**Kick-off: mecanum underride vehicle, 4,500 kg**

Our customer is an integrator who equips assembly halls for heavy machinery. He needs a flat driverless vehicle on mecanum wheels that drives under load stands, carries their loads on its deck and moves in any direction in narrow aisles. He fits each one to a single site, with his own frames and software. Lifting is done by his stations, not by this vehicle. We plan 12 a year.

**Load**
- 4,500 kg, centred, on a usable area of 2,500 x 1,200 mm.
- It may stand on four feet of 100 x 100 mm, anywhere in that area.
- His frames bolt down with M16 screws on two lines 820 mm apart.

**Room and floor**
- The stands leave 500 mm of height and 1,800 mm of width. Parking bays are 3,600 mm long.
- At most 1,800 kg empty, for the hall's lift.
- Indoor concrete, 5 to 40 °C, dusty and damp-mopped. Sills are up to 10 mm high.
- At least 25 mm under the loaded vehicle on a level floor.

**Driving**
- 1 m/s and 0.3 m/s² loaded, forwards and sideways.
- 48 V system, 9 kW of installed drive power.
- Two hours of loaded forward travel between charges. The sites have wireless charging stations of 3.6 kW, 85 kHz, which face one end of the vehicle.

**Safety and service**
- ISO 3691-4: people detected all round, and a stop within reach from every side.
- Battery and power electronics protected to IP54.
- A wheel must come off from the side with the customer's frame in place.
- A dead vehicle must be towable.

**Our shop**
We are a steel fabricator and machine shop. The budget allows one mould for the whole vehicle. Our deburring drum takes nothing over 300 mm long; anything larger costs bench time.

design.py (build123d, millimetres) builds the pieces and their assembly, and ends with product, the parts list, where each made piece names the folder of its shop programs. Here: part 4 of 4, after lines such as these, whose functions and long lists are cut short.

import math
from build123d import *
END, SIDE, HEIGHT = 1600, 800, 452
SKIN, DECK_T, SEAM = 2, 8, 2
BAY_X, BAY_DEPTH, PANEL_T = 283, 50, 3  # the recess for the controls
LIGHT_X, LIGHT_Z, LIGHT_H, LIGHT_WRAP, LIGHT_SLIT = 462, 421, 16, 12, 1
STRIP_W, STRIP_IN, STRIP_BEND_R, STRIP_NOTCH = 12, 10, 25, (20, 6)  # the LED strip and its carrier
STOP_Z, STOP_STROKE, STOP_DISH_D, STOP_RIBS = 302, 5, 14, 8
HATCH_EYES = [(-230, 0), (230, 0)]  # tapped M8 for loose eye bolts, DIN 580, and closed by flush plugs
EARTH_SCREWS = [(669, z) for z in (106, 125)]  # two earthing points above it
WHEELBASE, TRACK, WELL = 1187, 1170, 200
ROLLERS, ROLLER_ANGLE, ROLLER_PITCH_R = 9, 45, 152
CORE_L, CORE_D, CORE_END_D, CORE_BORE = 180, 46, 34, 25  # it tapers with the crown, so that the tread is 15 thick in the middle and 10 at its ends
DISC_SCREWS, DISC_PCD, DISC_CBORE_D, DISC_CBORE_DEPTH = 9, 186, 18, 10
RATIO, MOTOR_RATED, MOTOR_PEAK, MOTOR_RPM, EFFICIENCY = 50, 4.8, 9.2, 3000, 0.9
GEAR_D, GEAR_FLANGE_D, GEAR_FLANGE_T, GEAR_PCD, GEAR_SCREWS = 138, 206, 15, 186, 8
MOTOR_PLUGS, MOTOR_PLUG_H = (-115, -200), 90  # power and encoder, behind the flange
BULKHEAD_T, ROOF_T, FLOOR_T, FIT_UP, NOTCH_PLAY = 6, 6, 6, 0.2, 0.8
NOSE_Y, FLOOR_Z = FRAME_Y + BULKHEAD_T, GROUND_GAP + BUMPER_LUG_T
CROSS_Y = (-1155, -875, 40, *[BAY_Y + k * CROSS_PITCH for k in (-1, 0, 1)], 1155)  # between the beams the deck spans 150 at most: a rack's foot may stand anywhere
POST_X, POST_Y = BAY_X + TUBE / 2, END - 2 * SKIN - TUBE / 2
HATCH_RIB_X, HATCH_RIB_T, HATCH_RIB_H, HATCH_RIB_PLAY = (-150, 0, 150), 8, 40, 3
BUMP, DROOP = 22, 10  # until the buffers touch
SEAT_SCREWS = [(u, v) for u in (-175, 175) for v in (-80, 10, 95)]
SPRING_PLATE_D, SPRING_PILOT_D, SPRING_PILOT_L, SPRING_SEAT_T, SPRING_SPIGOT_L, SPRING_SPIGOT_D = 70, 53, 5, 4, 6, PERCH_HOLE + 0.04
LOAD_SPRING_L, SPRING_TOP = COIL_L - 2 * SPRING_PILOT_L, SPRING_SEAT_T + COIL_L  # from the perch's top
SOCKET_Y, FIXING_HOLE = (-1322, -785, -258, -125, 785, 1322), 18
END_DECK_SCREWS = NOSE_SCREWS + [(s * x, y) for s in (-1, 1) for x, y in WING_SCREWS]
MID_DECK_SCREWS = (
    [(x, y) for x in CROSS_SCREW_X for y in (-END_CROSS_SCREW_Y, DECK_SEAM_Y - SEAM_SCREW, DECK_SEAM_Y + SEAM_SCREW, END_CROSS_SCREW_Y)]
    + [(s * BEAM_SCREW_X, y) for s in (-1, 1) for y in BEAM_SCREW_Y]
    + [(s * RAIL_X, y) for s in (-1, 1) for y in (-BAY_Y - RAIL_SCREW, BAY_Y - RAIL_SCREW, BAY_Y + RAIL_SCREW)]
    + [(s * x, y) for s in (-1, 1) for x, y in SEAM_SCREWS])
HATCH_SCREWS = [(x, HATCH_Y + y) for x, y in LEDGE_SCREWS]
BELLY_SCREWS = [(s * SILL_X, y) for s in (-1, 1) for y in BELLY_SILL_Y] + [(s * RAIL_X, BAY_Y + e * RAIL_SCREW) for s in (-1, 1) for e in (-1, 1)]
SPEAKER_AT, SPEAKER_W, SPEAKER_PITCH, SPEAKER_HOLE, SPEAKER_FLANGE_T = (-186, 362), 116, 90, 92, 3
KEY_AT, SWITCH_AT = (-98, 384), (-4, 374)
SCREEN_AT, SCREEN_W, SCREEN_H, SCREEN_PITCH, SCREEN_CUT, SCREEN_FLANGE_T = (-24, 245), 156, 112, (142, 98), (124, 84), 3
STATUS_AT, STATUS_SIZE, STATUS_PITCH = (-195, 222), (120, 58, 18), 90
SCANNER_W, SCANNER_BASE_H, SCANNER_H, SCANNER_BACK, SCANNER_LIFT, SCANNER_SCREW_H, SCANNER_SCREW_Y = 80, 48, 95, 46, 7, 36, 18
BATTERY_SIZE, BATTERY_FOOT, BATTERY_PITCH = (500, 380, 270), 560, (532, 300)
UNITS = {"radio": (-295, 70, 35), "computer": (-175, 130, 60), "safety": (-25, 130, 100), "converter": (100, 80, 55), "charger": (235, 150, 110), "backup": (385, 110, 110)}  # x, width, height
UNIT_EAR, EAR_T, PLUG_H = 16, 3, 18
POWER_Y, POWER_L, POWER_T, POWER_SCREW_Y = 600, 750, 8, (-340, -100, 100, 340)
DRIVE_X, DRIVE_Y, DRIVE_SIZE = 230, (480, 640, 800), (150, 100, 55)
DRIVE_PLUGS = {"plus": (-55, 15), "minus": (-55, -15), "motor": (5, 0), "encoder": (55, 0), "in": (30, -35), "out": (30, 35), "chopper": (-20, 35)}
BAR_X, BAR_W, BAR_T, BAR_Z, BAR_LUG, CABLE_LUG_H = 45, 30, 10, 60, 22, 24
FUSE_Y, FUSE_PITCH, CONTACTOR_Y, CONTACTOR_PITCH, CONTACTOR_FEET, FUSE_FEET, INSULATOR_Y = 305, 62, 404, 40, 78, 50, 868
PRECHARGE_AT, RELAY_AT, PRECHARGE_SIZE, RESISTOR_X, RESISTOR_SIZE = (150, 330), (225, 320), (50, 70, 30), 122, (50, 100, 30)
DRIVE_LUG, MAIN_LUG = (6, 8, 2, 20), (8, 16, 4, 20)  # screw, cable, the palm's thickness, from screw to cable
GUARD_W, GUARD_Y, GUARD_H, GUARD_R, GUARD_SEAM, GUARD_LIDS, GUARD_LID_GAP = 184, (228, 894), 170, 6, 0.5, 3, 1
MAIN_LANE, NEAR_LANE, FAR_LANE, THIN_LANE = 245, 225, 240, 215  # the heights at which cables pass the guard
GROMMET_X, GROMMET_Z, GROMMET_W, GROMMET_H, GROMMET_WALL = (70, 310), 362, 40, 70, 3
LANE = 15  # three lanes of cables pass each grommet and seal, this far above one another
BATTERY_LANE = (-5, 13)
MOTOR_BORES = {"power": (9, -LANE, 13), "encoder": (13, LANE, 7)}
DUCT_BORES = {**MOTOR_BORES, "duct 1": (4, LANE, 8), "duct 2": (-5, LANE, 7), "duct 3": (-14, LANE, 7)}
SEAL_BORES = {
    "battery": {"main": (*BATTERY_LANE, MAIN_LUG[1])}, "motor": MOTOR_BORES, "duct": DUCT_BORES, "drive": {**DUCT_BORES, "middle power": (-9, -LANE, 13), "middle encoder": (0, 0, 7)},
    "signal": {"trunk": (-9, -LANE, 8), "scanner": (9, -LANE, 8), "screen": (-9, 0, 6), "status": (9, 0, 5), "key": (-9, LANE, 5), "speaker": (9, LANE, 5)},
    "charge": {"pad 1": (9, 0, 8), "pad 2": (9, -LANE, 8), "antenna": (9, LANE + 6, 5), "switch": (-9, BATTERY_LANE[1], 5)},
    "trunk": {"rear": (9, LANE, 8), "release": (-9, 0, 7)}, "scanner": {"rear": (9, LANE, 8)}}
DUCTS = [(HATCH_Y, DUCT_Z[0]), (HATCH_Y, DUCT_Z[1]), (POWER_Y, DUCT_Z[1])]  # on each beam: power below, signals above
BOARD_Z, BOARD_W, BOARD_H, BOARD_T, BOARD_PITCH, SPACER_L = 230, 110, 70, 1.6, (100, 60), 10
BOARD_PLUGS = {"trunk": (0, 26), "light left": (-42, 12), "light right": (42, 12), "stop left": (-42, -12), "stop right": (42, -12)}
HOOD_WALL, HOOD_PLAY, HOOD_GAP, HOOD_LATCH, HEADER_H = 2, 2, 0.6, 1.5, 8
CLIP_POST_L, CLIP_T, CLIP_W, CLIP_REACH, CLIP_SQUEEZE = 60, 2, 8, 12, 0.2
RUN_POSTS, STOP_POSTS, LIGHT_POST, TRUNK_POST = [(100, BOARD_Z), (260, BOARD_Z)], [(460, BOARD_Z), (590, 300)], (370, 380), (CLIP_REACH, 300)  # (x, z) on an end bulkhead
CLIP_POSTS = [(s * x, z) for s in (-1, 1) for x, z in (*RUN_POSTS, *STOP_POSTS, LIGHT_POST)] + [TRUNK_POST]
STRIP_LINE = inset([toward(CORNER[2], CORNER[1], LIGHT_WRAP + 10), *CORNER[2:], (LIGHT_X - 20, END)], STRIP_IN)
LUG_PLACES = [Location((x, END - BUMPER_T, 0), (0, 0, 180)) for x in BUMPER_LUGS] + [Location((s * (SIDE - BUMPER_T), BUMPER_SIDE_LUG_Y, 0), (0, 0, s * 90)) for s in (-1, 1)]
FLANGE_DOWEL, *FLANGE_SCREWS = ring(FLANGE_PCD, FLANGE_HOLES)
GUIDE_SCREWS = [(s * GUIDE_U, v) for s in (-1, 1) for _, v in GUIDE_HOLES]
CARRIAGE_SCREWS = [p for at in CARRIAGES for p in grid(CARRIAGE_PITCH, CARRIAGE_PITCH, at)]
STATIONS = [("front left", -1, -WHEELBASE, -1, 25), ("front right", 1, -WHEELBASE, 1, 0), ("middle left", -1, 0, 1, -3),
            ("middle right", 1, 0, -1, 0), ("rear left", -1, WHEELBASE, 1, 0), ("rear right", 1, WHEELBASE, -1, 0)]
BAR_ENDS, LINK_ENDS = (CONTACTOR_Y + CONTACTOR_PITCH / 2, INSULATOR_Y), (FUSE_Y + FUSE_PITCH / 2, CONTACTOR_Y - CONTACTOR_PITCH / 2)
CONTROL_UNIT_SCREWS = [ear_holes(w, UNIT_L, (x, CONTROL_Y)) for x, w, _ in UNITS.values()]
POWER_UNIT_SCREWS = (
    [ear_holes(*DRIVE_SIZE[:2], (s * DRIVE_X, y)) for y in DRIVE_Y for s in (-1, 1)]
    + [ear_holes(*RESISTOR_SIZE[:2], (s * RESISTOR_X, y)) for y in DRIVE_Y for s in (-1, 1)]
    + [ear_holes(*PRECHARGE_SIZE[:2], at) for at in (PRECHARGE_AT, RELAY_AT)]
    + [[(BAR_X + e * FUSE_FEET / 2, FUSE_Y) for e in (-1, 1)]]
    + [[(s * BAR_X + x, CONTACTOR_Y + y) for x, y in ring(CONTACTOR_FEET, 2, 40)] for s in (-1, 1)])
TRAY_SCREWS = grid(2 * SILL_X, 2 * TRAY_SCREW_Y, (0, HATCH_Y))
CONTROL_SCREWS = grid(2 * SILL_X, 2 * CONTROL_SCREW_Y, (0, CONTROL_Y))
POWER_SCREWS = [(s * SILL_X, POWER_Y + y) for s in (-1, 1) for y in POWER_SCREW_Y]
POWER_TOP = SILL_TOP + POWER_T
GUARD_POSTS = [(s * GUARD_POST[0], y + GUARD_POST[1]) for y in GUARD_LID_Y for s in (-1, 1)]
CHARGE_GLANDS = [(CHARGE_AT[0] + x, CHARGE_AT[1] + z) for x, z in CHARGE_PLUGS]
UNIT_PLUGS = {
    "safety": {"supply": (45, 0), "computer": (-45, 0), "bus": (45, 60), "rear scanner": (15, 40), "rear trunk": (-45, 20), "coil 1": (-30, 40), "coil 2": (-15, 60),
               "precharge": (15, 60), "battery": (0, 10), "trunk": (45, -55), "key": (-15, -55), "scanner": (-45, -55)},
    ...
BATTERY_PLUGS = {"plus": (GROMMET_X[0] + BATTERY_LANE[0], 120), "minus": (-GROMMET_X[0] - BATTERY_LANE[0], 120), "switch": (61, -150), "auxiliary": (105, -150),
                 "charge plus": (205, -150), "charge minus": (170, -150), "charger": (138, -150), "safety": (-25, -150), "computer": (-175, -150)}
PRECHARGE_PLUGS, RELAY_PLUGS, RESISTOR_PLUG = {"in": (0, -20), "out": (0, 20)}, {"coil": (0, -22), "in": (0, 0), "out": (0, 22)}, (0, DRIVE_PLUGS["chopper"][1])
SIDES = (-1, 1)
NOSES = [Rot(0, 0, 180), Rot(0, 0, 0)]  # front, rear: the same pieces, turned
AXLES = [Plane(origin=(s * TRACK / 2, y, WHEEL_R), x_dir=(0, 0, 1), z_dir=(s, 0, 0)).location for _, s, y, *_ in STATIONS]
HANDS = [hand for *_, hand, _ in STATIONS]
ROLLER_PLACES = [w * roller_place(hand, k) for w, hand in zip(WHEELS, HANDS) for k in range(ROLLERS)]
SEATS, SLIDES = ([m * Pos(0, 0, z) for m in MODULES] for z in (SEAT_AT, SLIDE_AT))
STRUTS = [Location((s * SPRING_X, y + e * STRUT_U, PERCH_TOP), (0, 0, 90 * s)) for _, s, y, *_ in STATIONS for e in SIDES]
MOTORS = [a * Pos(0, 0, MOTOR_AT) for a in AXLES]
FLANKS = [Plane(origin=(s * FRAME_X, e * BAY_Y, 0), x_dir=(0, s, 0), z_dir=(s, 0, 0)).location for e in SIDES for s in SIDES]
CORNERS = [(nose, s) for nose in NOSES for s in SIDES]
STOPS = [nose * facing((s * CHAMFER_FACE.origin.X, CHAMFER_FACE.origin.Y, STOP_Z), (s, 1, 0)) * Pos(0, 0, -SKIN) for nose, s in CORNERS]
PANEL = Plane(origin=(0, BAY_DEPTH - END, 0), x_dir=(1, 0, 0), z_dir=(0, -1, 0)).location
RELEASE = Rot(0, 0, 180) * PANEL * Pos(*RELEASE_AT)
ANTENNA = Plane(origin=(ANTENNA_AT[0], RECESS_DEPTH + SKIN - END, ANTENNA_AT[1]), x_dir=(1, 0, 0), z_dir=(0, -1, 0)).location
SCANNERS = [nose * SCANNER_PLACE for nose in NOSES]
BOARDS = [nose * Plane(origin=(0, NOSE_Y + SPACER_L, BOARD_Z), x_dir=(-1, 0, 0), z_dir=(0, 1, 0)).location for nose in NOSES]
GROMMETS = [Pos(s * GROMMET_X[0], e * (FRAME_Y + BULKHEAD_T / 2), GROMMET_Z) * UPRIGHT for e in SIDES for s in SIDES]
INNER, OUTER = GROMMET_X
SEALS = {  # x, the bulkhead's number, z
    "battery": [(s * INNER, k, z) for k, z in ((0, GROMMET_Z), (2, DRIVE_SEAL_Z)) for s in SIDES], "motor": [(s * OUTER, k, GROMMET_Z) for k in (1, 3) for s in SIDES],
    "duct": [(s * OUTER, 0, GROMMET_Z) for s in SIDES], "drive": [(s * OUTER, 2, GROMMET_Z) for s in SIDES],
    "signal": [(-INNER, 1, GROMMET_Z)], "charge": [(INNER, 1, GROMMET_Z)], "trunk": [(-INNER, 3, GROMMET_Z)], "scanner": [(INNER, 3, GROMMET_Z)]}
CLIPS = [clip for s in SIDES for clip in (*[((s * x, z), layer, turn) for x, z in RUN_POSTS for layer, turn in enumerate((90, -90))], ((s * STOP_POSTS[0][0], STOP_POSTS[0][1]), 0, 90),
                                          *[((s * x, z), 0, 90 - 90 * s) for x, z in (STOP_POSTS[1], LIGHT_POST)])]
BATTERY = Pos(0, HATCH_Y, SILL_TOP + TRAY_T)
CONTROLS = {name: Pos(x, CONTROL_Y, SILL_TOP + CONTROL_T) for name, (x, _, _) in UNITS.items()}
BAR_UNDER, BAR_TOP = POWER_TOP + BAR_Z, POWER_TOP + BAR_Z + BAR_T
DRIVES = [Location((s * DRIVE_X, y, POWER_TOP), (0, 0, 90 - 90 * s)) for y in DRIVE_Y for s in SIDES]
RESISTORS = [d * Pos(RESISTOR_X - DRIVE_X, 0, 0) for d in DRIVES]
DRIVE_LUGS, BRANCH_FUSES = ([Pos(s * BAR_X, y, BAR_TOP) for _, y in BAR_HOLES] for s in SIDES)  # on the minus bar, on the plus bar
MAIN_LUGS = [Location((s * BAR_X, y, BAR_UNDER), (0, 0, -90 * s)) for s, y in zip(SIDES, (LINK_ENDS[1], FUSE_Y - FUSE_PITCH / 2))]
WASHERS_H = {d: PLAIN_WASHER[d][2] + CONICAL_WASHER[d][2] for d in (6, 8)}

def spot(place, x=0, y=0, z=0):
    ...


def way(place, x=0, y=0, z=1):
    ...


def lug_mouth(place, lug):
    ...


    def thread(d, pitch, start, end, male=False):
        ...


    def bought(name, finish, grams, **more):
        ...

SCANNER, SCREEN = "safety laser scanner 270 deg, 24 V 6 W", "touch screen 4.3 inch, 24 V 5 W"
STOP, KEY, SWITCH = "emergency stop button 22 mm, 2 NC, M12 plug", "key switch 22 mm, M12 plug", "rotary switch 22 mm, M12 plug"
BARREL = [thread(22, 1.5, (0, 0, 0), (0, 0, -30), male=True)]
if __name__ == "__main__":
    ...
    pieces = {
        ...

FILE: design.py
        "Lug conical washer": bought("conical spring washer DIN 6796 M6, 6.4x14x1.5, 2 high free, tightened flat", "zinc steel", 1.4, material="spring steel"),
        "Grommet": bought("oval grommet 40 x 70 for 6 mm plate", "black rubber", 12, material="rubber EPDM"),
        **{f"{kind.capitalize()} cable seal": bought(f"split cable seal, oval 46 x 76 for 6 mm plate, IP54, for cables of {', '.join(str(d) for *_, d in bores.values())} mm", "black rubber", 40, material="rubber EPDM")
           for kind, bores in SEAL_BORES.items()},
        "Hatch gasket": bought("soft closed-cell EPDM sponge strip 6 x 4, self-adhesive, 2.1 m", "black rubber", 7, material="foam"),
        "Cable clip": bought("P-clip for a 5 mm cable, M4", "black plastic", 0.5, material="PA6"),
        "Trunk clip": bought("P-clip for an 8 mm cable, M4", "black plastic", 0.6, material="PA6"),
        "Clip post": bought("hexagon spacer M4 x 60, male and female", "zinc steel", 19, material="steel",
                            threads=[thread(4, 0.7, (0, 0, 0), (0, 0, -BULKHEAD_T), male=True), thread(4, 0.7, (0, 0, CLIP_POST_L), (0, 0, CLIP_POST_L - 9))]),
        "Board spacer": bought("hexagon spacer M3 x 10, male and female", "brass", 2, material="brass", threads=[thread(3, 0.5, (0, 0, 0), (0, 0, -6), male=True), thread(3, 0.5, (0, 0, SPACER_L), (0, 0, SPACER_L - 7))]),
        "Guard post": bought("insulating stand-off M6 x 170, male and female", "black plastic", 25, material="PA6-GF30",
                             threads=[thread(6, 1, (0, 0, 0), (0, 0, -POWER_T), male=True), thread(6, 1, (0, 0, GUARD_H), (0, 0, GUARD_H - 13))]),
        "Release socket": bought("panel socket 22 mm with cap, 24 V 10 A, M12 plug", "black plastic", 30, material="plastic", threads=BARREL),
        "Scanner": bought(SCANNER, "#101114 plastic", 770, material="plastic",
                          threads=[thread(5, 0.8, (s * SCANNER_W / 2, e * SCANNER_SCREW_Y, SCANNER_SCREW_H), (s * (SCANNER_W / 2 - 10), e * SCANNER_SCREW_Y, SCANNER_SCREW_H)) for s in SIDES for e in SIDES]),
        "Scanner frame": bought(SCANNER, "#e8b81a paint", 30, material="aluminium"),
        "Stop button": bought(STOP, "#f0dc4a plastic", 35, material="plastic", threads=BARREL),
        "Stop head": bought(STOP, "#e0283a plastic", 12, material="plastic"),
        "Key switch": bought(KEY, "chrome", 70, material="zinc", threads=BARREL),
        "Key": bought(KEY, "black plastic", 10, material="plastic"),
        "Rotary switch": bought(SWITCH, "#c8182c plastic", 45, material="plastic", threads=BARREL),
        "Rotary grip": bought(SWITCH, "white plastic", 4, material="plastic"),
        "Panel nut": bought("panel nut M22 x 1.5", "black plastic", 3, material="plastic", threads=[thread(22, 1.5, (0, 0, 0), (0, 0, -5))]),
        "Speaker": bought("loudspeaker 100 mm, 8 ohm 10 W", "black plastic", 350, material="plastic"),
        "Touch screen": bought(SCREEN, "#c9ccd2 plastic", 380, material="plastic"),
        "Screen glass": bought(SCREEN, "#eef1f6 plastic", 15, material="glass"),
        "Status display": bought("status display with five lamps and keys, 24 V 2 W", "#dcdfe0 plastic", 140, material="plastic", threads=[thread(4, 0.7, (s * STATUS_PITCH / 2, 0, 0), (s * STATUS_PITCH / 2, 0, 10)) for s in SIDES]),
        "Antenna": bought("low-profile rod antenna", "black paint", 110, material="aluminium"),
        "Light strip": bought("flexible RGB LED strip 24 V 8 W, 12 wide, self-adhesive, bends to R20", "white plastic", 18, material="silicone"),
    }

    # ============================================================ bodies, joints and joins
    def one(name, k):
        return f"{name}-{k + 1}"

    def share(name, k, each):
        """The copies that belong to station, roller or corner k."""
        return [one(name, k * each + j) for j in range(each)]

    def every(name, count):
        return share(name, 0, count)

    def discs_of(i):
        return share("Left-hand disc" if HANDS[i] < 0 else "Right-hand disc", HANDS[:i].count(HANDS[i]), 2)

    def weld(a, *others):
        return [[a, b, "weld"] for b in others]

    def step(copies, way=(0, 0, 1), travel=40):
        return {"put": copies if isinstance(copies, list) else [copies], "from": [round(v, 6) for v in way], "travel": travel}

    def path(copies, *moves):
        return {"put": copies, "path": [list(move) for move in moves]}

    def first(*copies):
        return {"put": list(copies)}

    def group(name, *steps):
        return {"group": name, "steps": list(steps)}

    UP, DOWN = (0, 0, 1), (0, 0, -1)
    bodies, joints, joins, stops, couples, springs, drives, tyres, modules = {"frame": []}, [], [], [], [], [], [], [], []
    WELL_WALL_NAMES = [*share("End well wall", 0, 2), *every("Middle well wall", 2), *share("End well wall", 1, 2)]
    BEAMS, SILLS, WALLS = ["Left main beam-1", "Right main beam-1"], every("Sill", 2), ["Bulkhead-1", "Bulkhead-2", "Drive bulkhead-1", "Bulkhead-3"]

    for i, (name, side, y, hand, _) in enumerate(STATIONS):
        slide, wheel, rotor = f"{name} slide", f"{name} wheel", f"{name} rotor"
        out, inward = (side, 0, 0), (-side, 0, 0)
        plate, hub, base, dowel = (one(n, i) for n in ("Slide plate", "Hub", "Seat base", "Seat dowel"))
        perches, seats, buffers, damper_screws = share("Spring perch", i, 2), share("Spring seat", i, 2), share("Buffer", i, 4), share("Damper screw", i, 2)
        carriage_screws, rollers = share("Carriage screw", i, len(CARRIAGE_SCREWS)), range(i * ROLLERS, (i + 1) * ROLLERS)
        shims = share("Seat shim", i, len(SEAT_SCREWS))
        gearbox = [one("Gearbox housing", i), *share("Gearbox bearing", i, 2), one("Gearbox seal", i)]
        motor = [one(n, i) for n in ("Motor stator", "Motor brake", "Motor encoder")]
        bodies[slide] = [plate, *perches, *seats, *buffers, *share("Guide carriage", i, 4), *carriage_screws, one("Damper rod", i), damper_screws[1],
                         *gearbox, *motor, *share("Gearbox screw", i, GEAR_SCREWS), *share("Motor screw", i, 4)]
        bodies[rotor] = [one("Motor rotor", i), one("Gearbox input", i), one("Clamp screw", i)]
        bodies[wheel] = [hub, *discs_of(i), one("Gearbox output", i), one("Hub cap", i), one("Flange dowel", i), *share("Disc dowel", i, 2),
                         *share("Disc screw", i, 2 * DISC_SCREWS), *share("Flange screw", i, len(FLANGE_SCREWS)), *share("Roller shaft", i, ROLLERS),
                         *share("End washer", i, 2 * ROLLERS), *share("Roller shim", i, ROLLERS), *share("Roller screw", i, 2 * ROLLERS)]
        joints += [  # a positive move lifts the wheel, and a negative one follows a dip in the floor; a positive turn of a wheel drives toward -y
            {"name": slide, "type": "slide", "on": "frame", "moves": slide, "at": spot(SLIDES[i]), "axis": [0, 0, 1], "range": [-DROOP, BUMP]},
            {"name": wheel, "type": "hinge", "on": slide, "moves": wheel, "at": spot(AXLES[i]), "axis": [1, 0, 0]},
            {"name": rotor, "type": "hinge", "on": slide, "moves": rotor, "at": spot(MOTORS[i]), "axis": [1, 0, 0]}]
        stops += [{"joint": slide, "at": BUMP, "between": [buffers[0], BEAMS[side > 0]]}, {"joint": slide, "at": -DROOP, "between": [buffers[2], one("Seat ledge", i)]}]
        couples.append({"follows": rotor, "drive": wheel, "ratio": RATIO, "between": [one("Gearbox input", i), one("Gearbox output", i)], "unit": True})
        springs += [{"copy": one(n, k), "from": [slide, spot(STRUTS[k], z=SPRING_SEAT_T + pilot)], "to": ["frame", spot(STRUTS[k], z=SPRING_TOP - pilot)]}
                    for k in (2 * i, 2 * i + 1) for n, pilot in (("Coil spring", 0), ("Load spring", SPRING_PILOT_L))]
        drives.append({"joint": wheel, "by": [one("Motor stator", i), one("Motor rotor", i)], "rated": round(MOTOR_RATED * RATIO * EFFICIENCY),
                       "peak": round(MOTOR_PEAK * RATIO * EFFICIENCY), "speed": MOTOR_RPM * 6 / RATIO, "brake": True})
        tyres.append([wheel, *share("Roller tread", i, ROLLERS)])
        joins += weld(plate, *perches) + [[seat, perch, "press"] for seat, perch in zip(seats, perches)] + [[dowel, base, "press"]]
        joins += [[d, hub, "press"] for d in [*share("Disc dowel", i, 2), one("Flange dowel", i)]] + [[one("Hub cap", i), hub, "snap"]]  # the diamond's lands lie on the screws' circle
        joins += [[shim, WELL_WALL_NAMES[i], "glue"] for shim in shims]  # once peeled, they stay on the wall when a module is changed
        joins.append([one("Gearbox input", i), one("Motor rotor", i), "clamp"])  # the plugged port for the clamp screw's key is left out of the gearbox
        for r in rollers:
            roller, axis, back = f"roller {r + 1}", way(ROLLER_PLACES[r]), way(ROLLER_PLACES[r], z=-1)
            core, tread, shaft = (one(n, r) for n in ("Roller core", "Roller tread", "Roller shaft"))
            bearings, thrust, washers = (share(n, r, 2) for n in ("Roller bearing", "Thrust washer", "End washer"))
            bodies[roller] = [core, tread, *bearings, *thrust]
            joints.append({"name": roller, "type": "hinge", "on": wheel, "moves": roller, "at": spot(ROLLER_PLACES[r]), "axis": axis})
            joins += [[tread, core, "overmould"]] + [[bearing, core, "press"] for bearing in bearings]
            modules.append(group(roller, first(core), step(tread, axis, CORE_L + 15),  # the tread is cast round the core in its mould
                                 step(bearings[0], axis, 30), step(bearings[1], back, 30), step(shaft, back, CORE_L + 25),
                                 *[step(ring[j], w, 20) for j, w in enumerate((axis, back)) for ring in (thrust, washers)], step(one("Roller shim", r), axis, 20)))
        modules += [  # the discs are screwed tight last, so that the rollers' shafts drop in between them freely
            group(wheel, first(hub),
                  *[s for j, w in enumerate((out, inward)) for s in (step(one("Disc dowel", 2 * i + j), w), step(discs_of(i)[j], w))],
                  *[s for r in rollers for s in (step(f"@roller {r + 1}", way(ROLLER_PLACES[r], 1, 0, 0), 90),
                                                 step(one("Roller screw", 2 * r), way(ROLLER_PLACES[r]), 70), step(one("Roller screw", 2 * r + 1), way(ROLLER_PLACES[r], z=-1), 70))],
                  *[step(share("Disc screw", 2 * i + j, DISC_SCREWS), w, 70) for j, w in enumerate((out, inward))], step(one("Flange dowel", i), inward, 100)),
            group(slide, first(plate), step(perches, out), step(seats), step(buffers[:2]), step(buffers[2:], DOWN),
                  step([one("Damper tube", i), one("Damper rod", i)], inward), step(damper_screws[1], inward)),
            group(f"{name} module", first(base), step(dowel, inward),  # the rails' screws are tightened once the slide runs freely
                  *[step([one("Guide rail", k), *share("Guide carriage", k, 2)], out, 50) for k in (2 * i, 2 * i + 1)], step(share("Guide screw", i, len(GUIDE_SCREWS)), inward),
                  step(f"@{slide}", out, 60), step(carriage_screws, out, 100), step(damper_screws[0], out, 140),
                  *[step(share(n, i, 2), UP, 200) for n in ("Load spring", "Coil spring", "Spring cap")],
                  *[step(share(n, i, 2), DOWN, 240) for n in ("Spring sleeve", "Droop washer", "Limit screw")],
                  step([*gearbox, one("Gearbox output", i), one("Gearbox input", i), one("Clamp screw", i)], out, 130), step(share("Gearbox screw", i, GEAR_SCREWS), out, 210),
                  step([*motor, one("Motor rotor", i)], inward, 100), step(share("Motor screw", i, 4), inward, 260)),
            step(shims, out, 20), step(f"@{name} module", out, 680), path(share("Seat screw", i, len(SEAT_SCREWS)), (-side * 70, 0, 0), (0, 0, -320)), step(share("Adjuster", i, 2), UP, 170),
            step(f"@{wheel}", out, 330), step(share("Flange screw", i, len(FLANGE_SCREWS)), out, 220), step(one("Hub cap", i), out, 200)]

    for k, place in enumerate(STOPS):  # a stop button latches when it is struck
        name, head = f"stop {k + 1}", one("Stop head", k)
        bodies[name] = [head]
        joints.append({"name": name, "type": "slide", "on": "frame", "moves": name, "at": spot(place), "axis": way(place, z=-1), "range": [0, STOP_STROKE], "holds_by": [one("Stop button", k), head]})
    for name, place, fixed, moving in (("key", KEY_AT, "Key switch-1", "Key-1"), ("selector", SWITCH_AT, "Rotary switch-1", "Rotary grip-1")):
        bodies[name] = [moving]
        joints.append({"name": name, "type": "hinge", "on": "frame", "moves": name, "at": spot(PANEL, *place), "axis": [0, 1, 0], "range": [0, 90], "holds_by": [fixed, moving]})

    # The frame is MAG welded, with fillets of 3 to 6; seams under the deck and over the belly plates are chamfered and dressed flush.
    # The seams round both bays are continuous. Deck, belly and side panels are bedded on a bead of sealant that stays soft
    CROSS = [*every("Cross tube", len(CROSS_Y) + 2), *every("End cross tube", 2), "Seam cross tube-1"]
    joins += weld("Hatch ledge-1", *BEAMS, *CROSS[len(CROSS_Y):len(CROSS_Y) + 2])
    for j, beam in enumerate(BEAMS):
        joins += weld(beam, *WALLS, *every("End bulkhead", 2), *CROSS, *share("Deck socket", j, len(SOCKET_Y)))
        joins += weld(SILLS[j], *WALLS, *every("End bulkhead", 2)) + weld(one("Middle well roof", j), beam, WALLS[0], WALLS[2])
        joins += weld(one("End well roof", 1 - j), beam, "End bulkhead-1") + weld(one("End well roof", 2 + j), beam, "End bulkhead-2")
    for i, wall in enumerate(WELL_WALL_NAMES):
        ends = ((WALLS[1], "End bulkhead-1"), (WALLS[0], WALLS[2]), (WALLS[3], "End bulkhead-2"))[i // 2]
        joins += weld(wall, BEAMS[i % 2], SILLS[i % 2], *ends, one("Seat ledge", i)) + weld(BEAMS[i % 2], *share("Spring pad", i, 2))
    for e in range(2):
        for rail in share("Side rail", e, 4):
            joins += weld(rail, *WALLS[2 * e:2 * e + 2])
        joins += weld(one("End bulkhead", e), one("Nose floor", e), one("Nose roof", e), *share("Nose rib", e, 2)) + weld(WALLS[2 * e + 1], *share("End well roof", e, 2))
        joins += weld(one("Nose roof", e), *share("Nose rib", e, 2), *share("Nose post", e, 2), *share("End well roof", e, 2), *share("Strip carrier", e, 2))
        joins += weld(one("Nose floor", e), *share("Nose rib", e, 2)) + weld(one("Bumper", e), *share("Bumper lug", e, len(LUG_PLACES)))
        joins += [[rib, post, "weld"] for rib, post in zip(share("Nose rib", e, 2), share("Nose post", e, 2))]
    SEALED = [(one(f"{kind.capitalize()} cable seal", j), WALLS[k]) for kind, places in SEALS.items() for j, (_, k, _) in enumerate(places)]
    joins += [[seal, wall, "snap"] for seal, wall in SEALED] + [[one("Grommet", k), one("End bulkhead", k // 2), "snap"] for k in range(len(GROMMETS))]
    joins.append(["Guard wall-1", "Drive plate-1", "glue"])  # an elastic bead, which also seals its foot
    joins += weld("Battery tray-1", *every("Weld nut", 4))
    joins += [[band, one("Side panel", k), "glue"] for k in range(len(FLANKS)) for band in share("Side band", k, 2)]  # bands and trims are bonded between their screws
    joins += [["Hatch-1", "Hatch ledge-1", "rests"], ["Hatch gasket-1", "Hatch ledge-1", "glue"]] + weld("Hatch-1", *every("Hatch rib", len(HATCH_RIB_X)))

    # ============================================================ order of assembly
    # The blackened screws are class 10.9. The adjusters, the hatch's plugs, and the screws that pass through or into plastic, have a dry locking patch;
    #   every other screw without a lock nut goes in with medium-strength threadlocker
    ALONG = [(0, -1, 0), (0, 1, 0)]  # out of the front and the rear nose
    SLANTS = [way(nose, s * math.cos(math.radians(22.5)), math.sin(math.radians(22.5)), 0) for nose, s in CORNERS]  # off all four faces of a corner
    frame = [
        first(*SILLS), step(WALLS, UP, 60), step(BEAMS, UP, 130), *[step(one("End bulkhead", e), ALONG[e]) for e in range(2)], step(WELL_WALL_NAMES, UP, 410), step(CROSS, UP, 60),
        step("Hatch ledge-1"), step(every("Deck socket", 2 * len(SOCKET_Y)), UP, 130), step(every("Spring pad", len(STRUTS)), DOWN, 290), step(every("Seat ledge", len(STATIONS)), DOWN),
        *[step([r for e in range(2) for r in share("Side rail", 2 * e + j, 2)], (s, 0, 0), 50) for j, s in enumerate(SIDES)],
        step(every("End well roof", 4) + every("Middle well roof", 2)),
        *[s for e in range(2) for s in (step(one("Nose floor", e), ALONG[e]), step(share("Nose rib", e, 2), ALONG[e], 210), step(share("Nose post", e, 2), ALONG[e]), step(one("Nose roof", e)))],
        *[step(one("Strip carrier", k), slant, 150) for k, slant in enumerate(SLANTS)]]
    UNIT_SCREWS = sum(map(len, CONTROL_UNIT_SCREWS)), sum(map(len, POWER_UNIT_SCREWS))
    electrics = [
        step(every("Grommet", len(GROMMETS)) + [seal for seal, _ in SEALED], (0, 1, 0), 20),
        group("control plate", first("Control plate-1"), step(["Radio-1", "Computer-1", "Safety controller-1", "Converter-1", "Charger-1", "Backup module-1"]), step(every("Unit screw", UNIT_SCREWS[0]), UP, 120)),
        group("drive plate", first("Drive plate-1"),
              step([*every("Servo drive", 6), *every("Braking resistor", 6), "Precharge resistor-1", "Precharge relay-1", "Main fuse-1", *every("Contactor", 2), *every("Insulator", 2)]),
              step(every("Unit screw", sum(UNIT_SCREWS))[UNIT_SCREWS[0]:], UP, 90), step([*every("Bus bar", 2), "Fuse link-1", *every("Main lug", 2)]),
              step(every("Drive lug", 6) + every("Branch fuse", 6)), step(every("Bar washer", 8) + every("Lug washer", 12)), step(every("Bar conical washer", 8) + every("Lug conical washer", 12)),
              step(every("Bar screw", 6) + every("Terminal screw", 2) + every("Lug screw", 12)),
              step(every("Guard post", len(GUARD_POSTS)), UP, 100), step("Guard wall-1", UP, 190)),
        group("battery tray", first("Battery tray-1"), step(every("Weld nut", 4), DOWN)),
        *[path([carrier], (0, 0, 10), (-1250, 0, 0)) for carrier in ("@battery tray", "@control plate", "@drive plate")],
        *[path([one("Carrier screw", k) for k, (x, _) in enumerate(TRAY_SCREWS + CONTROL_SCREWS) if x * s > 0], (0, 0, 150), (s * 500, 0, 0)) for s in SIDES],
        step(every("Carrier screw", len(TRAY_SCREWS + CONTROL_SCREWS + POWER_SCREWS))[-len(POWER_SCREWS):], UP, 380),
        *[path(share(name, j, count), (-s * 75, 0, 0), (0, 0, -150), (s * 520, 0, 0)) for j, s in enumerate(SIDES) for name, count in (("Duct", len(DUCTS)), ("Duct screw", 2 * len(DUCTS)))],
        step("Battery-1", UP, 370), step(every("Battery screw", 4), UP, 380),
        path(every("Guard lid", GUARD_LIDS), (0, 0, 20), (-850, 0, 0)), step(every("Guard screw", len(GUARD_POSTS)), UP, 200)]  # the lids go on once the bars are wired
    LOCK_NUTS = every("Lock nut", 10)
    noses = [group("panel", first("Control panel-1"),
                   step(["Speaker-1", "Status display-1", "Charging pad-1"], ALONG[0], 60), step("Grille-1", ALONG[0]), step(["Touch screen-1", "Screen glass-1"], ALONG[0], 60),
                   step(["Key switch-1", "Key-1"], ALONG[0], 60), step(["Rotary switch-1", "Rotary grip-1"], ALONG[0], 60), step(every("Speaker screw", 4) + every("Screen screw", 4), ALONG[0], 60),
                   step(every("Device screw", 6) + LOCK_NUTS[:8] + ["Panel nut-5", "Panel nut-6"], ALONG[1], 60)),
             group("rear panel", first("End panel-1"), step("Release socket-1", ALONG[1], 60), step("Panel nut-7", ALONG[0], 60))]
    RECESS_NAMES = ["Antenna recess-1", *every("Recess", 3)]
    for e, nose in enumerate(NOSES):
        scanner = [one("Scanner", e), one("Scanner frame", e)]
        noses += [
            step(share("Board spacer", 2 * e, 4), ALONG[e]), step(one("Nose board", e), ALONG[e]), step(share("Board spacer", 2 * e + 1, 4), ALONG[e]),
            step(one("Board hood", e), ALONG[e]), step(share("Board screw", e, 4), ALONG[e]), step(share("Strap screw", e, 2) + share("Earth screw", e, 2 * len(EARTH_SCREWS)), ALONG[1 - e], 12),
            step(share("Clip post", e, len(CLIP_POSTS)), ALONG[e]),
            *[step([clip for clip, (_, on, _) in zip(share("Cable clip", e, len(CLIPS)), CLIPS) if on == layer], ALONG[e], 20) for layer in range(2)],
            step(one("Trunk clip", e), ALONG[e], 20), step(share("Clip screw", e, len(CLIP_POSTS)), ALONG[e], 20),
            step(one("Scanner bracket", e), way(SCANNERS[e], 0, -1, 0), 120), step(share("Bracket screw", e, 2), UP, 70), step(scanner, way(SCANNERS[e], 0, -1, 0), 120),
            *[move for j, s in enumerate(SIDES) for move in (step(share("Scanner shim", 2 * e + j, 2), UP, 20), step(share("Scanner screw", 2 * e + j, 2), way(SCANNERS[e], s, 0, 0), 20))],
            group(f"bumper {e + 1}", first(one("Bumper", e)), step(share("Bumper lug", e, len(LUG_PLACES)), DOWN)),
            step(f"@bumper {e + 1}", DOWN, 60), step(share("Bumper screw", e, len(LUG_PLACES)), DOWN),
            step(("@panel", "@rear panel")[e], ALONG[e], 110)]
        for j, s in enumerate(SIDES):
            k, hand = 2 * e + j, ("Left", "Right")[j]
            cover, outward, slant = one(f"{hand} corner cover", e), way(nose, s, 0, 0), SLANTS[k]
            joins += weld(cover, RECESS_NAMES[k]) + [[one("Light strip", k), one("Strip carrier", k), "glue"], [one("Diffuser", k), cover, "glue"], [one(f"{hand} corner trim", e), cover, "glue"]]
            noses += [
                step(share("Panel washer", k, 2), ALONG[e]), step(share("Panel screw", k, 2), way(nose, -s, 0, 0), 20), step(one("Light strip", k), slant, 150),
                group(f"corner {k + 1}", first(cover), step(RECESS_NAMES[k], DOWN, 200),
                      step([one("Stop button", k), one("Stop head", k)], way(STOPS[k]), 50), step(one("Panel nut", k), way(STOPS[k], z=-1), 45),
                      *([step("Antenna-1", ALONG[0], 60), step(every("Antenna screw", 2), ALONG[0], 60), step(LOCK_NUTS[8:], ALONG[1])] if k == 0 else [])),
                step(f"@corner {k + 1}", outward, 520), step(one(f"{hand} corner trim", e), slant, 150), step(one("Diffuser", k), slant, 150),
                step(share("Cover screw", 2 * k, 2), ALONG[e]), step(share("Cover screw", 2 * k + 1, 2), ALONG[1 - e])]
    closing = [
        step(every("Belly plate", 2), DOWN, 50), step(every("Belly screw", 2 * len(BELLY_SCREWS)), DOWN),
        *[s for k, flank in enumerate(FLANKS) for s in (step(one("Side panel", k), way(flank)), step(share("Side band", k, 2), way(flank)), step(share("Side screw", k, 4), way(flank)))],
        step([*every("End deck", 2), "Front deck-1", "Rear deck-1"]), step(every("Deck screw", 2 * len(END_DECK_SCREWS) + len(MID_DECK_SCREWS)) + every("Ledge screw", len(HATCH_SCREWS))),
        step("Hatch gasket-1"), group("hatch", first("Hatch-1"), step(every("Hatch rib", len(HATCH_RIB_X)), DOWN), step(every("Hatch plug", len(HATCH_EYES)))), step("@hatch", UP, 60)]

    # ============================================================ cables
    # 48 V, 215 A rated and 450 A peak: battery > 300 A fuse > contactor 2 > plus bar > 80 A fuses > six drives > minus bar > contactor 1 > battery, 70 and 16 mm2.
    #   The precharge relay, fused, puts the resistor across contactor 2 for a second before it closes, and then opens. Each coil's cable brings its mirror contact back.
    #   Each drive's chopper has a 1.5 ohm resistor: 14 kW in all at 60 V, the peak of a laden stop, for when the battery takes no charge.
    # 58 V, 60 A: charging pad > rectifier > the battery's charge inlet, each by two cores of 16 mm2. The pad's pair carries 85 kHz, and is litz of 0.1 strands.
    # 24 V, 20 A: the battery's auxiliary outlet > converter > safety controller, whose fused outlets feed computer, scanners, nose boards, coils and bus.
    #   The backup module on the converter's output holds this rail for 25 s at 200 W if the battery trips: the drives ramp down into their resistors, and the radio reports it.
    # The battery's management: by CAN to the computer (charge, current, cell temperatures), which sends the vehicle to charge in time; by two warning contacts to the
    #   safety controller, which stops it before a cut-off; by CAN and a charge-enable contact to the charger, which it derates and stops.
    # Each motor and its brake: its own drive, by one hybrid cable (3 x 6 + 2 x 0.75 mm2). Each safety encoder: that drive's two-channel encoder input.
    # The bus carries EtherCAT, both torque-off channels and 24 V for the brakes from the safety controller through all six drives.
    #   Over it (FSoE) the drives report each wheel's safe speed and direction, by which the safety controller picks the scanners' fields and watches the braking ramp.
    # Recovery: a 24 V pack with a hold-to-run button plugs into the rear socket. Through the bus's far end it feeds the drives' release inputs alone, and opens all six brakes.
    # Stop buttons (two break contacts each, chained on the nose boards) and scanners: safety inputs. A stop brakes the motors, then takes the torque off, sets the brakes and drops both contactors.
    # Light strips: the nose boards' three switches. Key switch: a safety input. Screen, status display, speaker and radio: the computer.
    # The rotary switch is the main switch: on the battery's on/off input, it takes the 48 V and the 24 V away.
    # Each seal grips its cables. In the noses, clips hold the boards' cables 60 from their latching plugs, and each stop button's cable has a loop of 200 for taking its cover off.
    # Cable ties hold the cables at each grommet and duct; the ties, the cables' own plugs and the thin wires' ring terminals are left out
    def cable(d, colour, *corners, start="frame"):
        """A cable through its corners, rounded to four diameters. Its first bow goes with the body that it starts on."""
        points = [Vector(p) for p in corners]
        ways = [(b - a).normalized() for a, b in zip(points, points[1:])]
        through = [(points[0], ways[0])]
        for p, a, b in zip(points[1:], ways, ways[1:]):
            reach = 4 * d * math.tan(math.radians(a.get_angle(b)) / 2)
            through += [(p - a * reach, a), (p + b * reach, b)]
        through.append((points[-1], ways[-1]))
        return {"d": d, "finish": f"{colour} rubber", "through": [["frame" if k > 2 else start, [round(v, 2) for v in p], [round(v, 4) for v in w]] for k, (p, w) in enumerate(through)]}

    def at(point, z):
        return (*point[:2], z)

    def arch(d, colour, a, b, z):
        return cable(d, colour, a, at(a, z), at(b, z), b)

    def socket(unit, plug):
        return spot(CONTROLS[unit], *UNIT_PLUGS[unit][plug], UNITS[unit][2] + PLUG_H)

    def drive_socket(k, plug):
        return spot(DRIVES[k], *DRIVE_PLUGS[plug], DRIVE_SIZE[2] + PLUG_H)

    def battery_socket(plug, end):
        x, y = BATTERY_PLUGS[plug]
        return spot(BATTERY, x, y + end * 20, BATTERY_SIZE[2] + 14)

    def lane(x, bore, *ys):
        """Points on the line of one bore of the seals at x."""
        return [(x + bore[0] * math.copysign(1, x), y, GROMMET_Z + bore[1]) for y in ys]

    LOW_LANE, HIGH_LANE, BATTERY_Z, MOTOR_BOW = GROMMET_Z - LANE, GROMMET_Z + LANE, GROMMET_Z + BATTERY_LANE[1], 372
    cables = []
    for i, (name, s, y, *_) in enumerate(STATIONS):
        k = {0: 0, -WHEELBASE: 2, WHEELBASE: 4}[y] + (s > 0)  # its drive
        power, encoder = (spot(MOTORS[i], MOTOR_PLUG_H, 0, z) for z in MOTOR_PLUGS)
        drive, feedback = drive_socket(k, "motor"), drive_socket(k, "encoder")
        power_bore, encoder_bore = (SEAL_BORES["drive"][f"middle {n}"] if y == 0 else MOTOR_BORES[n] for n in ("power", "encoder"))
        if y < 0:
            power_way = lane(s * OUTER, power_bore, y + 150, 500)
            encoder_way = [*lane(s * OUTER, encoder_bore, y + 165, 235), (s * (OUTER + 28), 290, HIGH_LANE), (s * (OUTER + 28), 370, 300)]
        elif y == 0:
            power_way = [*lane(s * OUTER, power_bore, 150, 250), (s * DRIVE_X, 340, 300)]
            encoder_way = [*lane(s * OUTER, encoder_bore, 165, 260), (s * (OUTER - 25), 330, 340)]
        else:
            power_way, encoder_way = lane(s * OUTER, power_bore, y - 150, 930), lane(s * OUTER, encoder_bore, y - 165, 920)
        cables += [cable(power_bore[2], "orange", power, at(power, MOTOR_BOW), *power_way, at(drive, 290), drive, start=f"{name} slide"),
                   cable(encoder_bore[2], "green", encoder, at(encoder, MOTOR_BOW), *encoder_way, at(feedback, 270), feedback, start=f"{name} slide")]
    BESIDE_GUARD = GUARD_W / 2 + 15
    for row in range(len(DRIVE_Y)):
        for j, s in enumerate(SIDES):
            for bar, (pole, colour) in enumerate((("minus", "black"), ("plus", "red"))):
                mouth, plug = lug_mouth((DRIVE_LUGS, BRANCH_FUSES)[bar][2 * row + 1 - j], DRIVE_LUG), drive_socket(2 * row + j, pole)
                z = NEAR_LANE if bar == j else FAR_LANE
                cables.append(cable(DRIVE_LUG[1], colour, mouth, at(mouth, z), (s * BESIDE_GUARD, mouth[1], z), at(plug, z), plug))
    for place, pole, colour in zip(MAIN_LUGS, ("minus", "plus"), ("black", "red")):
        start, mouth = battery_socket(pole, 1), lug_mouth(place, MAIN_LUG)
        cables.append(cable(MAIN_LUG[1], colour, start, (start[0], -150, BATTERY_Z), (start[0], 100, MAIN_LANE), at(mouth, MAIN_LANE), mouth))
    relay, precharge = ({name: (place[0] + x, place[1] + y, POWER_TOP + PRECHARGE_SIZE[2] + PLUG_H) for name, (x, y) in plugs.items()}
                        for place, plugs in ((RELAY_AT, RELAY_PLUGS), (PRECHARGE_AT, PRECHARGE_PLUGS)))
    for y, plug, z in ((LINK_ENDS[1], relay["in"], NEAR_LANE), (BAR_ENDS[0], precharge["out"], THIN_LANE)):
        cables.append(cable(4, "red", (BAR_X, y, BAR_TOP + WASHERS_H[8] + 8), (BAR_X, y, z), (BESIDE_GUARD, y, z), at(plug, z), plug))
    cables.append(arch(4, "red", relay["out"], precharge["in"], 185))
    cables += [arch(7, "black", drive_socket(k, "chopper"), spot(place, *RESISTOR_PLUG, RESISTOR_SIZE[2] + PLUG_H), 205) for k, place in enumerate(RESISTORS)]
    for plug, unit, inlet, d, colour in (("auxiliary", "converter", "in", 9, "black"), ("charge plus", "charger", "plus", 8, "red"), ("charge minus", "charger", "minus", 8, "black"),
                                         ("computer", "computer", "battery", 6, "violet"), ("safety", "safety", "battery", 6, "yellow")):
        cables.append(cable(d, colour, battery_socket(plug, -1), at(socket(unit, inlet), BATTERY_Z), socket(unit, inlet)))
    link, charger = battery_socket("charger", -1), socket("charger", "battery")
    cables += [cable(6, "violet", link, (link[0], -725, BATTERY_Z), (link[0], -725, 250), at(charger, 250), charger),
               arch(7, "black", socket("converter", "out"), socket("safety", "supply"), 245), arch(7, "black", socket("converter", "backup"), socket("backup", "converter"), 260),
               arch(6, "green", socket("safety", "computer"), socket("computer", "safety"), 240), arch(6, "green", socket("computer", "radio"), socket("radio", "computer"), 200)]
    CHAIN = (1, 3, 5, 4, 2, 0)
    for a, b in zip(CHAIN, CHAIN[1:]):  # from one side to the other it goes round the end of the guard
        out, into = drive_socket(a, "out"), drive_socket(b, "in")
        detour = [(s * BESIDE_GUARD, GUARD_Y[1] + 30, 205) for s in (1, -1) if out[0] * into[0] < 0]
        cables.append(cable(7, "violet", out, at(out, 205), *detour, at(into, 205), into))

    def aft(plug, s, bore, z, end):
        """From the safety controller into a signal duct, and along it to the rear bay."""
        start = socket("safety", plug)
        return [start, at(start, z), (s * 250, start[1], z), *lane(s * OUTER, DUCT_BORES[bore], -745, end)]

    bus = drive_socket(CHAIN[0], "in")
    cables.append(cable(7, "violet", *aft("bus", 1, "duct 2", 275, 290), at(bus, 330), bus))
    for s, plug, bore, z, height in ((-1, "coil 1", "duct 3", 290, THIN_LANE), (1, "coil 2", "duct 2", 275, FAR_LANE)):
        coil = (s * BAR_X - 20, CONTACTOR_Y, POWER_TOP + BAR_Z + 6)
        cables.append(cable(7, "grey", *aft(plug, -1, bore, z, 260 + 10 * s), (-GUARD_W / 2 - 40, CONTACTOR_Y, height), at(coil, height), coil))
    cables.append(cable(7, "grey", *aft("precharge", 1, "duct 3", 290, 270), at(relay["coil"], 300), relay["coil"]))
    inlet, release = spot(RELEASE, z=-40), drive_socket(CHAIN[-1], "out")
    cables.append(cable(7, "violet", inlet, (inlet[0], 950, inlet[2]), (-130, 900, 350), (-130, 560, 340), at(release, 330), release))
    CLIP_Y = NOSE_Y + CLIP_POST_L + CLIP_T / 2

    def board_socket(e, plug):
        return spot(BOARDS[e], *BOARD_PLUGS[plug], BOARD_T + HEADER_H)

    def to_board(e, x):
        turn = spot(NOSES[e], 0, CLIP_Y, BOARD_Z + BOARD_PLUGS["trunk"][1])
        return [(x, spot(NOSES[e], y=NOSE_Y + 24)[1], LOW_LANE), at(turn, 340), turn, board_socket(e, "trunk")]

    def to_scanner(e):
        height = SCANNER_LIFT + 20
        return [spot(NOSES[e], INNER + 9, NOSE_Y + 30, LOW_LANE), spot(NOSES[e], 400, NOSE_Y + 35, 200), spot(SCANNERS[e], 0, 120, height), spot(SCANNERS[e], 0, SCANNER_W / 2 + 12, height)]

    for s, name, colour, ending in ((-1, "trunk", "grey", to_board(1, -INNER - 9)), (1, "scanner", "yellow", to_scanner(1))):
        cables.append(cable(8, colour, *aft(f"rear {name}", s, "duct 1", 315, 850), *lane(s * INNER, SEAL_BORES[name]["rear"], 920, 1110), (s * (INNER + 9), 1300, LOW_LANE), *ending))

    def fore(unit, plug):
        """From a control unit through the two front bulkheads: the cable's diameter, and its first corners."""
        s, bore = (-1, SEAL_BORES["signal"][plug]) if plug in SEAL_BORES["signal"] else (1, SEAL_BORES["charge"][plug])
        start, (entry,) = socket(unit, plug), lane(s * INNER, bore, -950)
        return bore[2], [start, at(start, entry[2]), entry]

    def to_panel(entry, x, height, depth, d):
        return [(entry[0], -NOSE_Y - 8 - 3 * d, entry[2]), (x, BAY_DEPTH - END + depth + 3 * d + 2, height), (x, BAY_DEPTH - END + depth, height)]

    d, corners = fore("safety", "trunk")
    cables.append(cable(d, "grey", *corners, *to_board(0, corners[-1][0])))
    d, corners = fore("safety", "scanner")
    cables.append(cable(d, "yellow", *corners, *to_scanner(0)))

    for unit, plug, place, depth in (("charger", "pad 1", CHARGE_GLANDS[1], 15), ("charger", "pad 2", CHARGE_GLANDS[0], 15), ("safety", "key", KEY_AT, 40),
                                     ("computer", "speaker", SPEAKER_AT, 40), ("computer", "status", STATUS_AT, 15), ("computer", "screen", (SCREEN_AT[0] - 35, SCREEN_AT[1] + 25), 32)):
        d, corners = fore(unit, plug)
        cables.append(cable(d, "black", *corners, *to_panel(corners[-1], *place, depth, d)))
    enable = battery_socket("switch", -1)
    cables.append(cable(5, "black", enable, *to_panel(enable, *SWITCH_AT, 40, 5)))
    d, corners = fore("radio", "antenna")
    cables.append(cable(d, "black", *corners, (corners[-1][0], -NOSE_Y - 35, corners[-1][2]), spot(ANTENNA, 0, 80, -45), spot(ANTENNA, z=-45), spot(ANTENNA, z=-12)))
    for k, (nose, s) in enumerate(CORNERS):
        e, hand = k // 2, "right" if s < 0 else "left"
        stop, light = board_socket(e, f"stop {hand}"), board_socket(e, f"light {hand}")
        stop_riser, light_riser = (spot(nose, s * (x + CLIP_REACH), CLIP_Y) for x, _ in (STOP_POSTS[1], LIGHT_POST))
        at_rib = spot(nose, s * POST_X, CLIP_Y + CLIP_T, light[2])
        behind, strip_end = spot(STOPS[k], z=-130), spot(nose, s * STRIP_LINE[-1][0], END - STRIP_IN - SKIN / 2, LIGHT_Z)
        cables += [cable(5, "yellow", stop, (stop[0], stop_riser[1], stop[2]), at(stop_riser, stop[2]), at(stop_riser, 410), at(behind, 410), behind, spot(STOPS[k], z=-40)),
                   cable(5, "white", light, (light[0], *at_rib[1:]), at_rib, at(light_riser, light[2]), at(light_riser, LIGHT_Z), (light_riser[0], *strip_end[1:]), strip_end)]

    def over_sill(pair):
        return {f"{name} slide": SILL * name.startswith(pair) for name, *_ in STATIONS}

    RUN, SILL = 400, 10
    product = {
        "name": "RoboMec III 6x6 mecanum underride vehicle",
        "yearly": 12,
        "pieces": pieces, "bodies": bodies, "joins": joins, "joints": joints, "stops": stops, "couples": couples, "springs": springs,
        "drives": drives, "cables": cables,
        "tools": [{"on": "Rear deck-1", "at": [0, 0, HEIGHT], "payload_kg": 4500}],
        "rolls": {"along": [0, -1, 0], "wheels": tyres},  # it also travels sideways and turns on the spot, by the wheels' directions
        "order": frame + modules + electrics + noses + closing,
        "carries": [{"on": ["Front deck-1", "Rear deck-1"], "newtons": 44100}],  # the plates lie on the beams and cross tubes
        "show": [{"move": {"key": 90}, "seconds": 0.4}, {"light": True, "seconds": 0.3},
                 *[{"move": {"roll": RUN * (k + 1), **over_sill(pair)}, "seconds": 1, "steady": True} for k, pair in enumerate(("front", "middle", "rear"))],
                 {"move": {"roll": 0, **over_sill("none")}, "seconds": 2.5}],
        "spec": {"size": [2 * SIDE, 2 * END, HEIGHT], "grams": 1520000, "volts": 48, "watts": 9000},
    }
